**Cold shrink termination for 35 kV cable, outdoor**

**Who needs it and why**
- Utility line crews finish single-phase shielded cables on poles and in open substations.
- They want a pre-stretched rubber termination that closes on the cable without flame, heater, grease or power tools.

**What it must fit**
- Extruded cable insulation to ICEA S-94-649, 38.9 to 58.9 mm across. The cut insulation shield is about 2 mm larger.
- Cable jacket with folded-back neutral wires, 58 to 80 mm.
- Lug barrel, 34 to 60 mm.
- One product covers the whole range. Cable and lug are supplied by others.

**Electrical duty**
- 35 kV class, 20.2 kV to earth, 60 Hz, 200 kV impulse.
- IEEE 48 Class 1, outdoors.
- Leakage path of at least 650 mm on every cable in the range.

**Environment**
- Rain, sun and dirt for the life of the cable.
- Water must stay out at both ends.

**Handling**
- One fitter releases it by hand, with a pull of no more than 50 N.
- Mass as shipped: 1 kg at most.
- Packed size: within 600 x 120 x 120 mm.
- Ready to use after two years on the shelf at up to 40 °C.

**Business**
- 20,000 a year.
- Factory cost: 40 dollars or less.
- Processes and suppliers are open.

The designer's answer:

**What the cable range demands**

The rubber must grip a 34 mm barrel and 38.9 mm insulation, yet be held open far enough to pass a 60 mm barrel and an 80 mm jacket. That sets the stretch. In store, the part that holds it open carries the rubber's pressure for two years. I estimate 0.14 to 0.4 MPa, highest where layers pile up. Positions below run from the lug end.

**Holding the rubber open, and letting go**

1. **A stepped core.** The sleeves relax to a 30 mm bore, with a 38 mm cuff for the jacket. The core is 74 mm outside in its narrow zone and 94 mm under the cuff, so both are stretched to 74/30 = 94/38 = 2.47 times. A straight 94 mm core would stretch the 30 mm bore 3.1 times. A 38 mm bore throughout would barely touch 38.9 mm insulation.

2. **A core that unwinds.** A plain tube pulled from under the rubber is simpler. But even 0.14 MPa on 74 mm diameter over 452 mm gives 14.7 kN of normal force. At a friction coefficient of 0.1 that is a 1.5 kN pull, against the 50 N allowed. A wound ribbon instead leaves turn by turn between core and cable.

3. **The pull starts at the far end.** The ribbon's tail leaves the last wide turn, runs back along the wall of the bore and curls inside the lug end. The rubber therefore closes from the jacket upward and drives air ahead of it. With the curl picked out, the narrow bore is clear for 34.5 + 31.7 = 66 mm, enough for the 60 mm barrel. The wide end clears about 85 mm.

4. **Polypropylene ribbon, 4.9 x 2.5 mm at 5 mm pitch.** The core is thrown away after use, so the cost aim favours a cheap plastic and one section for everything wound. A bead only 0.4 mm thick welds each turn to the next. I estimate that it peels at 30 to 40 N. A 4 mm ribbon would be stiffer, but over 27 m it adds 4.9 x 1.5 mm x 27 m x 0.9 g/cm³ = 180 g and takes the product past 1 kg.

5. **Splices under the rubber.** The winder holds 6 m of ribbon and the main core needs about 24 m. Three like lengths of 26.5 turns make most of the narrow zone. A fourth piece has the last narrow turn, the taper, the wide zone and the tail. At 40 N a butt weld of the full section sees 40/12.25 = 3.3 MPa.

6. **A second core where the pressure peaks.** At 0.4 MPa the main core alone carries 0.4 x 37/2.45 = 6 MPa of hoop stress for as long as it is stored, and polypropylene creeps. A 13-turn reinforcing core sits inside with 0.1 mm of play a side, so the main core soon bears on it. A flat on its turns lets the main tail pass, and leaves the main core unbacked along that strip. It is pulled out first, from the wide end.

**Calming the field at the cut shield**

7. **Putty and a tube, not a moulded cone.** A stress cone needs a thick, shaped body that must keep its form from 38.9 to 58.9 mm and loads the core more. I use a band of high-permittivity putty, 48 mm long and 2 mm thick, to fill the shield step without air. An EPDM tube of permittivity 22 covers it and spreads the voltage along the insulation. It reaches 65 mm past the putty toward the lug and 20 mm the other way.

**Rain, leakage path and the packed size**

8. **Eight skirts.** On the largest cable I estimate a leakage path of 737 mm. Four fewer skirts would take away about 2 x (3 x 23 + 16) = 170 mm and miss 650 mm. Relaxed, the skirts are 94 mm across, and the second of each four is 78 mm, so drips from the first rim fall clear of it. Stretching lays them back toward the wide end, 98 mm across at most, against the 120 mm allowed.

9. **Two insulators that lap.** One moulding would be about 580 mm long when relaxed. Two, of 278 and 335 mm, need shorter mandrels and a smaller press, and a flaw scraps only about half the silicone. That serves the cost aim. The upper laps 26 mm over the lower, like a roof tile.

10. **Soft sealing at the lug.** Barrels vary by 26 mm, so a band of silicone putty, 3 mm thick, lies under the top cuff. Its bead closes off the cuff's lip. At the other end the wide cuff squeezes mastic onto jacket and neutrals.

11. **Silicone outside, 3.5 mm thick when relaxed.** Track-resistant silicone sheds water and stands the sun. A thicker wall would grip small cables harder, but would also load the core and add mass.

**How each piece is made**

- Main core, its three lengths and the reinforcing core: extruded ribbon, wound and welded as it is laid. Edges are plain because the winder takes no hooked profile.
- Insulators: moulded in liquid silicone with skirts standing and flat undersides that leave the mould freely. Gates sit at ends that the lap or the seal's bead covers.
- Stress tube: moulded in EPDM as a plain tube, with ends free of nicks that would tear on stretching.
- Stress compound: calendered, die cut, wrapped with a lap and rolled until it knits.
- Top seal: a weighed strip, pressed to shape round a mandrel and left uncured.
- Bought: mastic strips, packed loose and not drawn.
- To be obtained: an expander to open the sleeves.

All sleeve moulds are cut to the relaxed shapes. A sleeve cured at its stored size would not shrink.

**Assembly, from the inside out**

1. Slip the three narrow lengths over the main core's tail. Weld splices and seams.
2. Push the reinforcing core in from the wide end, its flat under the tail.
3. Wrap the stress compound round the narrow zone.
4. Push the top seal off its mandrel onto the lug end.
5. Expand the stress tube and release it over the compound.
6. Do the same with the lower insulator, then with the upper.

**Check against the brief**

- Passage: met as drawn, not yet shown after storage. 66 mm for the 60 mm barrel and the 61 mm insulation shield, once the reinforcing core is out and the curl is picked out, and about 85 mm for the 80 mm jacket. That leaves creep 66 - 61 = 5 mm at the shield, and 5 mm at the jacket, where the mastic also takes room. Both have to be worked out before the design is released.
- Packed size: met, 515 x 98 x 98 mm with the reinforcing core's pull loop.
- Mass: open until the loose mastic is chosen and weighed; it must stay under 110 g. The rest comes to about 890 g by calculation: 300 g of ribbon, and 510 cm³ of rubber and putty at about 1.15 g/cm³. The filled putty and tube are likely to be denser, which leaves less for the mastic.
- Leakage path: estimated at 737 to 857 mm, to be measured on cables.
- Pull of 50 N: to be tested.
- Voltage, impulse and IEEE 48 Class 1: to be tested.
- Grip, water sealing and weathering over the range: to be tested.
- Two years in store: to be tested.
- Cost: not costed. The single ribbon section, the cheap core plastic and the short moulds serve it.
- 20,000 a year: not shown. Cycle times for the winder, moulds and expander have to be worked out, and the cost from them.

Weak spots that stay open:
- On the smallest cable the plain silicone presses with only about 0.06 MPa. This is the first thing to test for leaks. If it does leak, the relaxed bore must be tighter and the core's load recalculated.
- Over the putties and the tube, the stored stretch reaches about 2.7 times, so permanent set is most likely there. If it costs too much grip, those bores must be moulded wider.
- Creep will close the core's bore a little. If that uses up the room to pass, the core needs a larger diameter or a plastic that creeps less.
- The last wide turn has a neighbour on one side only and may yield from about 10 N. It is the turn meant to peel first, but rough handling could start it early. A tape or clip to hold it until use isn't in the model yet and must be added.

design.py (build123d, millimetres) builds the pieces and their assembly, and ends with product, the parts list, where each made piece names the folder of its shop programs. Its other words: bodies: what moves as one, the first standing still; joins: how the copies of a body hold; joints: a tree, each at 0 in the pose drawn; after: joints that move first; holds_by: the pair that keeps a setting, or hand, or load; loose: taken away before the rest moves; order: each copy with the way it comes from, and how far; show: about six seconds of the product at work; stands: false if it is held, hung or bolted down; comes_out: pulls right out; part_of: the larger machine; in_place: wound, tied or threaded where it sits; yearly: how many are made in a year; spec: the ratings, loads, sizes and flows of such a product; tools: tool points with their payload.

FILE: design.py
"""Cold shrink outdoor cable termination, IEEE 48 Class 1 for 35 kV, as shipped on its spiral cores.
Every piece lies about X; places along it are measured from the lug end.
Each sleeve has two shapes: relaxed_...() as it is cured and as it tries to return, make_...() stretched on the core."""
from math import acos, degrees, radians, sin, tan

from build123d import *


# Extruded polypropylene ribbon of both cores, wound edge to edge. Its edges are plain, as the winder takes no hooked profile
PITCH, RIBBON_W, RIBBON_T, RIBBON_EDGE = 5, 4.9, 2.5, 0.3
WELD, WELD_FOOT = 0.4, 0.6  # one unbroken bead of the same plastic welds each turn to the last, and peels at 30 to 40 N
STEPS = 12  # sections along a bend

# Main core: four runs of ribbon, spliced end to end; its tail leaves the last wide turn and runs back along the wall of the bore
NARROW_R, WIDE_R = 37, 47  # 66 and 85 clear inside, for ICEA S-94-649 cable: insulation 38.9 to 58.9, jacket with its folded neutrals to 80
LENGTHS, LENGTH_TURNS = 3, 26.5  # the winder holds 6 m of ribbon, so the narrow zone is spliced from lengths, under the rubber
NARROW_TURNS, TAPER_TURNS, WIDE_TURNS, FIRST_TURN = 1, 7, 11.5, 3
TAPER_FROM = FIRST_TURN + (LENGTHS * LENGTH_TURNS + NARROW_TURNS) * PITCH - PITCH / 2
TAPER_TO = TAPER_FROM + TAPER_TURNS * PITCH
COIL_R, WIDE_COIL_R = NARROW_R - RIBBON_T / 2, WIDE_R - RIBBON_T / 2
TAIL_PLAY, TAIL_BEND, TAIL_LEAD, TAIL_SLOPE = 0.3, 9, 40, 15
TAIL_WIDE_RUN, TAIL_NARROW_RUN = 42, 387
TAIL_R = COIL_R - RIBBON_T - TAIL_PLAY
TAB_LEAD, TAB_CURL = 20, 190  # its end curls round the wall just inside the mouth; picked out, it gives the hand 110 to grip

# Reinforcing core: backs the compound in store and is pulled first; a flat lets the main tail pass between the cores
RED_TURNS, RED_FROM = 13, 396
RED_PLAY = 0.1  # a side: it slips in, and sticks once the sleeves have squeezed the main core onto it
RED_R, FLAT_R, RED_BEND = COIL_R - RIBBON_T - RED_PLAY, TAIL_R - RIBBON_T - RED_PLAY, 12
RED_RUN, RED_DIP, RED_DIP_LENGTH = 53, 12, 84
LOOP_RISE, LOOP_SWING, LOOP_TURN = 37, 35, 86
LOOP_OUT, LOOP_R, LOOP_BACK = 14, 4, 55

# The sleeves relaxed, as their moulds are cut, by radius: the core holds their bores at 247%, the smallest cable at 130%
FREE_R, FREE_CUFF_R, FREE_WALL, FREE_TUBE_WALL = 15, 19, 3.5, 3.6
SHORTENED = 0.78  # length on the core over length relaxed
SHED_R = (47, 39, 47, 47)  # the skirts of each insulator, standing
SHED_ROOT_T, SHED_BLEND = 5.5, 3

# The sleeves stretched on the core, by radius; no sleeve's mould has these sizes
WALL, GRIP = 1.9, 0.5  # each sleeve is drawn GRIP into what it squeezes
LAYER = WALL - GRIP
BORE_R, BODY_R, LAP_R = NARROW_R - GRIP, NARROW_R + LAYER, NARROW_R + 2 * LAYER
RUBBER_FROM, LAP_TO, RUBBER_TO = 19, 236, 471
LAP_FROM = 210
LAP_RINGS, RING_W, RING_H = (226, 234), 1.2, 0.15
RAMP, BLEND, SWELL, EDGE = 9, 12, 25, 0.5
BEAD_FROM, BEAD_R, BEAD_NOSE, BEAD_HEEL = 15, 40.3, 2.5, 1.2
SEAL_FULL, SEAL_FADE, SEAL_TO, SEAL_T, SEAL_LIP = 32, 78, 88, 3, 0.7
TUBE_FROM = 275
TUBE_TO, CREASE, CREASE_BLEND = 408, 411, 3  # the stress tube's end shows through the insulator
COMPOUND_FROM, COMPOUND_TO, COMPOUND_T = 340, 388, 2
COMPOUND_R = NARROW_R + COMPOUND_T
HUMP_R = COMPOUND_R + 2 * LAYER

# Skirts, which the stretch folds toward the wide end: x of root and rim; radius of the sleeve under it, of its shoulder and of its rim
UPPER_SKIRTS = [(88, 124, BODY_R, 42.3, 46.3), (120, 148, BODY_R, 42, 45.2), (145, 178, BODY_R, 42.3, 46.6), (173, 207, BODY_R, 43.5, 47)]
LOWER_SKIRTS = [(250, 287, BODY_R, 42.2, 48), (288, 315, LAP_R, 42.3, 45), (314, 348, LAP_R, 43, 49), (346, 381, HUMP_R, 45, 49)]
SKIRT_T, SKIRT_RISE, FLARE, ROOT_BLEND, SHOULDER_BLEND, RIM_BLEND = 2, 1.5, 10, 6, 18, 0.9
THROAT = 11  # from the root to the end of the gap under the skirt
AXIS_HEIGHT = max(sizes[-1] for sizes in LOWER_SKIRTS)
SEAL_TRAVEL, RED_TRAVEL, CORE_TRAVEL = 100, 200, 480


def core_r(x):
    """The main core's outside, over the edges of its turns: narrow, tapered, wide."""
    return NARROW_R + (WIDE_R - NARROW_R) * min(max((x - TAPER_FROM) / (TAPER_TO - TAPER_FROM), 0), 1)


def lifted(contour, by):
    return [(x, r + by, blend) for x, r, blend in contour]


def skirts(rows):
    """The contour over each folded skirt: root, shoulder, flare, round rim, underside and throat."""
    contour = []
    for root, rim, sleeve_r, shoulder_r, rim_r in rows:
        flare_r, gap = shoulder_r + SKIRT_RISE, shoulder_r - SKIRT_T - sleeve_r
        contour += [(root, sleeve_r, ROOT_BLEND), (root + RAMP, shoulder_r, SHOULDER_BLEND), (rim - FLARE, flare_r, SWELL),
                    (rim - EDGE, rim_r, RIM_BLEND), (rim, rim_r - SKIRT_T, RIM_BLEND), (rim - FLARE, flare_r - SKIRT_T, SWELL),
                    (root + THROAT, sleeve_r + gap, 0.45 * gap), (root + THROAT, sleeve_r, 0.45 * gap)]
    return contour


def ridges(at, r):
    return [corner for x in at for corner in [(x - RING_W / 2, r, 0), (x, r + RING_H, RING_W), (x + RING_W / 2, r, 0)]]


def free(x):
    """Where a place on a stretched sleeve lies when it is relaxed, with the lap held still."""
    return round(LAP_FROM + (x - LAP_FROM) / SHORTENED)


def sheds(rows):
    """The contour over the same skirts standing: discs with a sloping top for the rain, and a flat underside that leaves the mould freely."""
    contour, sleeve_r = [], FREE_R + FREE_WALL
    for (root, *_), rim_r in zip(rows, SHED_R):
        under = free(root + THROAT)
        contour += [(under - SHED_ROOT_T, sleeve_r, SHED_BLEND), (under - SKIRT_T, rim_r, RIM_BLEND), (under, rim_r, RIM_BLEND), (under, sleeve_r, SHED_BLEND)]
    return contour


# Contours from the lug end: x, radius, blend. Relaxed, the bores are smooth; their steps on the core are the print of what lies under them
UPPER_FREE_BORE = [(free(RUBBER_FROM), FREE_R, 0), (free(LAP_TO), FREE_R, 0)]
LOWER_FREE_BORE = [(LAP_FROM, FREE_R, 0), (free(CREASE), FREE_R, SWELL), (free(TAPER_TO), FREE_CUFF_R, SWELL), (free(RUBBER_TO), FREE_CUFF_R, 0)]
TUBE_FREE_BORE = [(free(TUBE_FROM), FREE_R, 0), (free(TUBE_TO), FREE_R, 0)]
SEAL_BORE = [(BEAD_FROM, NARROW_R, 0), (SEAL_TO, NARROW_R, 0)]
SEAL_BEAD = [(BEAD_FROM, BEAD_R, BEAD_NOSE), (RUBBER_FROM, BEAD_R, BEAD_HEEL)]
SEAL_BACK = [(RUBBER_FROM, NARROW_R + SEAL_LIP, 0), (SEAL_FULL, NARROW_R + SEAL_T, 3 * SWELL),
             (SEAL_FADE, NARROW_R + SEAL_T, 2 * SWELL), (SEAL_TO, NARROW_R + SEAL_LIP, 0)]
POCKET = [(COMPOUND_FROM, NARROW_R, 0), (COMPOUND_FROM, COMPOUND_R, 0), (COMPOUND_TO, COMPOUND_R, 0), (COMPOUND_TO, NARROW_R, 0)]
HUMP_UP = [(COMPOUND_FROM - RAMP, BODY_R, BLEND), (COMPOUND_FROM, COMPOUND_R + LAYER, BLEND)]
HUMP_DOWN = [(COMPOUND_TO, COMPOUND_R + LAYER, BLEND), (COMPOUND_TO + RAMP, BODY_R, BLEND)]
TAPER_FOOT = [(TAPER_FROM, NARROW_R, SWELL), (TUBE_TO, core_r(TUBE_TO), 0)]
CUFF = [(CREASE, core_r(CREASE), CREASE_BLEND), (TAPER_TO - PITCH / 2, WIDE_R, 2 * SWELL), (RUBBER_TO, WIDE_R, 0)]
TUBE_BORE = [(TUBE_FROM, BORE_R, 0), *lifted(POCKET + TAPER_FOOT, -GRIP)]
TUBE_BACK = [(TUBE_FROM, BODY_R, 0), *HUMP_UP, *HUMP_DOWN, *lifted(TAPER_FOOT, LAYER)]
UPPER_BORE = [*lifted(SEAL_BACK, -GRIP), (SEAL_TO, BORE_R, 0), (LAP_FROM, BORE_R, 0), (LAP_FROM, BODY_R - GRIP, 0), (LAP_TO, BODY_R - GRIP, 0)]
UPPER_BACK = [*lifted(SEAL_BACK[:-1], LAYER), (SEAL_TO, BODY_R + SEAL_LIP, ROOT_BLEND), *skirts(UPPER_SKIRTS)[1:],
              (LAP_FROM - RAMP, BODY_R, BLEND), (LAP_FROM - WALL, LAP_R, BLEND), *ridges(LAP_RINGS, LAP_R), (LAP_TO, LAP_R, EDGE)]
LOWER_BORE = [(LAP_FROM, BORE_R, 0), TUBE_BORE[0], *lifted(TUBE_BACK, -GRIP), TUBE_BORE[-1], *lifted(CUFF, -GRIP)]
LOWER_BACK = [(LAP_FROM, BODY_R, 0), *skirts(LOWER_SKIRTS[:1]), (TUBE_FROM - RAMP, BODY_R, BLEND), (TUBE_FROM - WALL, LAP_R, BLEND),
              *skirts(LOWER_SKIRTS[1:3]), *lifted(HUMP_UP, LAYER), *skirts(LOWER_SKIRTS[3:]), *lifted(HUMP_DOWN, LAYER),
              (TAPER_FROM, LAP_R, SWELL), (TUBE_TO, core_r(TUBE_TO) + 2 * LAYER, ROOT_BLEND), *lifted(CUFF, LAYER)]

# Where each ribbon begins: z along it, x toward the axis, y the way its turns advance
MAIN_START = Rot(X=90 - TAIL_LEAD) * Plane((FIRST_TURN, COIL_R, 0), x_dir=(0, -1, 0), z_dir=(0, 0, 1)).location
*LENGTH_PLACES, LAST_SPLICE = [Pos(X=n * LENGTH_TURNS * PITCH) * Rot(X=360 * n * LENGTH_TURNS) for n in range(LENGTHS + 1)]
RED_START = Plane((RED_FROM, RED_R, 0), x_dir=(0, -1, 0), z_dir=(0, 0, -1)).location


# The ribbon's path is a list of moves: FEED length; TURN angle; BEND angle, radius, pitch
def half_turns(turns, first_r, last_r):
    count = round(2 * turns)
    return [("BEND", 180, first_r + (last_r - first_r) * (n + 0.5) / count, PITCH) for n in range(count)]


def length_coil():
    return half_turns(LENGTH_TURNS, COIL_R, COIL_R)


def main_coil():
    return half_turns(NARROW_TURNS, COIL_R, COIL_R) + half_turns(TAPER_TURNS, COIL_R, WIDE_COIL_R) + half_turns(WIDE_TURNS, WIDE_COIL_R, WIDE_COIL_R)


def main_tail():
    """From the last wide turn back through the bore, to a curl inside the lug end."""
    def inward(by):
        slope = by / sin(radians(TAIL_SLOPE)) - 2 * TAIL_BEND * tan(radians(TAIL_SLOPE / 2))
        knee = ("BEND", TAIL_SLOPE, TAIL_BEND, 0)
        return [("TURN", 90), knee, ("FEED", slope), ("TURN", 180), knee, ("TURN", 90)]

    return [("BEND", TAIL_LEAD, WIDE_COIL_R - TAIL_BEND / sin(radians(TAIL_LEAD)), PITCH), ("TURN", -90), ("BEND", 90, TAIL_BEND, 0),
            ("FEED", TAIL_WIDE_RUN), *inward(WIDE_COIL_R - TAIL_BEND * tan(radians(TAIL_LEAD / 2)) - TAIL_R),
            ("FEED", TAIL_NARROW_RUN), *inward(TAIL_BEND * tan(radians(TAB_LEAD / 2))),
            ("BEND", 90, TAIL_BEND, 0), ("TURN", 90), ("BEND", TAB_LEAD, TAIL_R - TAIL_BEND / sin(radians(TAB_LEAD)), 0), ("BEND", TAB_CURL, TAIL_R, 0)]


def red_turn():
    """One turn of the reinforcing core: round, but for the flat on top."""
    corner = degrees(acos((FLAT_R - RED_BEND) / (RED_R - RED_BEND)))
    knee, flat = ("BEND", corner, RED_BEND, PITCH), ("FEED", 2 * (RED_R - RED_BEND) * sin(radians(corner)))
    return [("BEND", 270 - corner, RED_R, PITCH), knee, flat, knee, ("BEND", 90 - corner, RED_R, PITCH)]


def red_tail():
    """From its far turn back through its bore, to a loop outside the wide end."""
    return [("BEND", 90, RED_R - RED_BEND, PITCH), ("TURN", -90), ("BEND", 90, RED_BEND, 0), ("FEED", RED_RUN),
            ("TURN", -90), ("BEND", RED_DIP, RED_BEND, 0), ("FEED", RED_DIP_LENGTH),
            ("TURN", 180), ("BEND", LOOP_RISE, 2 * RED_BEND, 0), ("TURN", 90), ("BEND", LOOP_SWING, RED_BEND, 0), ("FEED", LOOP_OUT),
            ("TURN", -90), ("BEND", LOOP_TURN, LOOP_R, 0), ("FEED", LOOP_BACK)]


def bent(angle, radius, pitch):
    return Pos(radius, pitch * angle / 360) * Rot(Y=angle) * Pos(X=-radius)


def places(at, moves):
    """For each feed and bend, the places that the ribbon's section passes."""
    turned = 0
    for move, amount, *bend in moves:
        if move == "TURN":
            turned += amount
            continue
        steps = [bent(amount * i / STEPS, *bend) for i in range(STEPS + 1)] if bend else [Pos(), Pos(Z=amount)]
        run = [at * Rot(Z=turned) * step * Rot(Z=-turned) for step in steps]
        at = run[-1]
        yield run


def flank(at, side, neighbour):
    """One edge of the ribbon's section, from corner to corner, with its half of the weld's bead, which lies halfway to the neighbouring turn."""
    edge, across = (at * Pos(Y=side * RIBBON_W / 2)).position, Plane(at).x_dir * side
    waist = (at.position + (neighbour or at * Pos(Y=side * PITCH)).position) / 2
    foot = waist - Plane(at).y_dir * side * (PITCH - RIBBON_W) / 2
    levels = [(edge, RIBBON_T), (foot, WELD_FOOT), (waist, WELD)]
    return [middle - across * size / 2 for middle, size in levels] + [middle + across * size / 2 for middle, size in levels[::-1]]


def spiral_core(start, coil, tail=(), per_turn=2):
    """The turns of the coil, each welded to the next, and then the free tail."""
    runs, faces, outlines = list(places(start, [*coil, *tail])), [], []
    for n, run in enumerate(runs):
        ahead, behind = [runs[k] if 0 <= k < len(coil) and n < len(coil) else [None] * len(run) for k in (n + per_turn, n - per_turn)]
        sections = [flank(at, 1, one) + flank(at, -1, other) for at, one, other in zip(run, ahead, behind)]
        edges = [Edge.make_spline(list(points), parameters=list(range(len(run)))) for points in zip(*sections)]
        welded = {2: ahead[0], 8: behind[0]}  # the beads' waists, where a turn is one with its neighbours
        faces += [Face.make_surface_from_curves(*pair) for side, pair in enumerate(zip(edges, edges[1:] + edges[:1])) if not welded.get(side)]
        outlines += sections
    with BuildPart() as part:
        add(Solid(Shell(faces + [Face(Wire.make_polygon(end)) for end in (outlines[0], outlines[-1])])), clean=False)
    return part.part


def ring(bore, back):
    """What lies between two contours, turned about X."""
    outline = bore + back[::-1]
    with BuildPart() as part:
        with BuildSketch():
            with BuildLine():
                FilletPolyline([(x, r) for x, r, _ in outline], radius=[blend for _, _, blend in outline], close=True)
            make_face()
        revolve(axis=Axis.X)
    return part.part


def band(start, end, bore_r, wall):
    with BuildPart() as part:
        with BuildSketch(Plane.YZ.offset(start)):
            Circle(bore_r + wall)
            Circle(bore_r, mode=Mode.SUBTRACT)
        extrude(amount=end - start)
    return part.part


def make_main_core_length():
    return spiral_core(MAIN_START, length_coil())


def make_main_core():
    return spiral_core(LAST_SPLICE * MAIN_START, main_coil(), main_tail())


def make_reinforcing_core():
    return spiral_core(RED_START, RED_TURNS * red_turn(), red_tail(), per_turn=len(red_turn()))


def make_top_seal():
    # A band of putty that seals on the lug's barrel, with tapered edges and a bead before the cuff's lip
    return ring(SEAL_BORE, SEAL_BEAD + SEAL_BACK)


def make_stress_compound():
    # High-permittivity putty, wrapped round the core; the sleeves press it into the step at the cable's cut shield
    return band(COMPOUND_FROM, COMPOUND_TO, NARROW_R, COMPOUND_T)


def relaxed_stress_tube():
    return ring(TUBE_FREE_BORE, lifted(TUBE_FREE_BORE, FREE_TUBE_WALL))


def make_stress_tube():
    # High-permittivity EPDM that spreads the field from the shield's edge along the insulation
    return ring(TUBE_BORE, TUBE_BACK)


def relaxed_lower_insulator():
    top, *cuff = lifted(LOWER_FREE_BORE, FREE_WALL)
    return ring(LOWER_FREE_BORE, [top, *sheds(LOWER_SKIRTS), *cuff])


def make_lower_insulator():
    # Four skirts, and the wide cuff that seals on the cable's jacket
    return ring(LOWER_BORE, LOWER_BACK)


def relaxed_upper_insulator():
    top, lap = lifted(UPPER_FREE_BORE, FREE_WALL)
    return ring(UPPER_FREE_BORE, [top, *sheds(UPPER_SKIRTS), *ridges(map(free, LAP_RINGS), FREE_R + FREE_WALL), lap])


def make_upper_insulator():
    # The top cuff, four skirts, and a lap that sheds water over the lower insulator
    return ring(UPPER_BORE, UPPER_BACK)


if __name__ == "__main__":
    on_axis = Location((0, 0, AXIS_HEIGHT))
    length = make_main_core_length()
    assembly = Compound(children=[
        on_axis * make_main_core(),  # Main core-1
        *[on_axis * place * length for place in LENGTH_PLACES],  # Main core length
        on_axis * make_reinforcing_core(),  # Reinforcing core-1
        on_axis * make_stress_compound(),  # Stress compound-1
        on_axis * make_top_seal(),  # Top seal-1
        on_axis * make_stress_tube(),  # Stress tube-1
        on_axis * make_lower_insulator(),  # Lower insulator-1
        on_axis * make_upper_insulator(),  # Upper insulator-1
    ])

CORE = ["Main core-1", *[f"Main core length-{n}" for n in range(LENGTHS, 0, -1)]]  # from the wide end

product = {
    "name": "Cold shrink cable termination",
    "yearly": 20000,
    "pieces": {
        "Main core": {"folder": "main_core", "material": "PP", "finish": "#ece6e4 plastic"},
        "Main core length": {"folder": "main_core_length", "material": "PP", "finish": "#ece6e4 plastic"},
        "Reinforcing core": {"folder": "reinforcing_core", "material": "PP", "finish": "#a8424a plastic"},
        # These two are uncured putties: epihalohydrin and silicone filled with barium titanate, and plain silicone
        "Stress compound": {"folder": "stress_compound", "material": "silicone", "finish": "#a9a69c rubber"},
        "Top seal": {"folder": "top_seal", "material": "silicone", "finish": "#6c6c6e rubber"},
        "Stress tube": {"folder": "stress_tube", "material": "rubber EPDM", "finish": "black rubber"},  # filled to permittivity 22
        "Lower insulator": {"folder": "lower_insulator", "material": "silicone LSR", "finish": "#303234 rubber"},
        "Upper insulator": {"folder": "upper_insulator", "material": "silicone LSR", "finish": "#303234 rubber"},
    },
    "bodies": {"sleeve": ["Lower insulator-1", "Upper insulator-1", "Stress tube-1", "Stress compound-1", "Top seal-1"],
               "main core": CORE, "reinforcing core": ["Reinforcing core-1"]},
    "joins": [["Upper insulator-1", "Lower insulator-1", "press"], ["Upper insulator-1", "Top seal-1", "press"],
              ["Lower insulator-1", "Stress tube-1", "press"], ["Stress tube-1", "Stress compound-1", "press"],
              # Each splice is a hot-plate butt weld of the whole section, good for 200 N; the peeling seam runs on past it
              *[[one, other, "weld"] for one, other in zip(CORE, CORE[1:])]],
    "joints": [
        # The main core does not slide: it peels from the wide end, turn by turn, and leaves at the lug end as 24 m of ribbon
        {"name": "release", "type": "slide", "on": "sleeve", "moves": "main core", "at": [0, 0, AXIS_HEIGHT], "axis": [1, 0, 0],
         "range": [0, CORE_TRAVEL], "comes_out": True, "after": {"red pull": RED_TRAVEL}, "holds_by": ["Lower insulator-1", "Main core-1"]},
        # The red core is taken out first; it too unwinds, and leaves at the wide end as 3 m of ribbon
        {"name": "red pull", "type": "slide", "on": "main core", "moves": "reinforcing core", "at": [RED_FROM, 0, AXIS_HEIGHT], "axis": [1, 0, 0],
         "range": [0, RED_TRAVEL], "loose": True, "holds_by": ["Reinforcing core-1", "Main core-1"]}],
    "order": [{"put": ["Main core-1"]},
              *[{"put": [copy], "from": [-1, 0, 0], "travel": CORE_TRAVEL} for copy in CORE[1:]],  # over the tail
              {"put": ["Reinforcing core-1"], "from": [1, 0, 0], "travel": RED_TRAVEL},  # on a plunger whose collar stops at the wide end
              {"put": ["Stress compound-1"], "in_place": "wound"},
              {"put": ["Top seal-1"], "from": [-1, 0, 0], "travel": SEAL_TRAVEL},  # pushed off its mandrel onto the core
              {"put": ["Stress tube-1"], "in_place": "opened"},  # each sleeve is opened on an expander and let go in its place
              {"put": ["Lower insulator-1"], "in_place": "opened"},
              {"put": ["Upper insulator-1"], "in_place": "opened"}],
    "show": [{"move": {"red pull": RED_TRAVEL}, "seconds": 2}, {"move": {"release": CORE_TRAVEL}, "seconds": 4}],
    "stands": False,  # held by hand while the cores are pulled; in service it hangs on its cable
    "part_of": "medium-voltage power cable",
    # Currents are the cable's; the mates are what the sleeves shrink onto
    "spec": {"volts": 35000, "amps": 900, "hz": 60, "ka": 40, "bil_kv": 200, "watts_lost": 1, "size": [515, 98, 98],
             "mates": [["Stress tube-1", "cable insulation 38.9 to 58.9"], ["Lower insulator-1", "cable jacket to 80"], ["Top seal-1", "connector barrel 34 to 60"]],
             "swap": {"pull": [-1, 0, 0], "grip": "Upper insulator-1", "release": "slit with a knife", "live": False, "tools": True}},
}
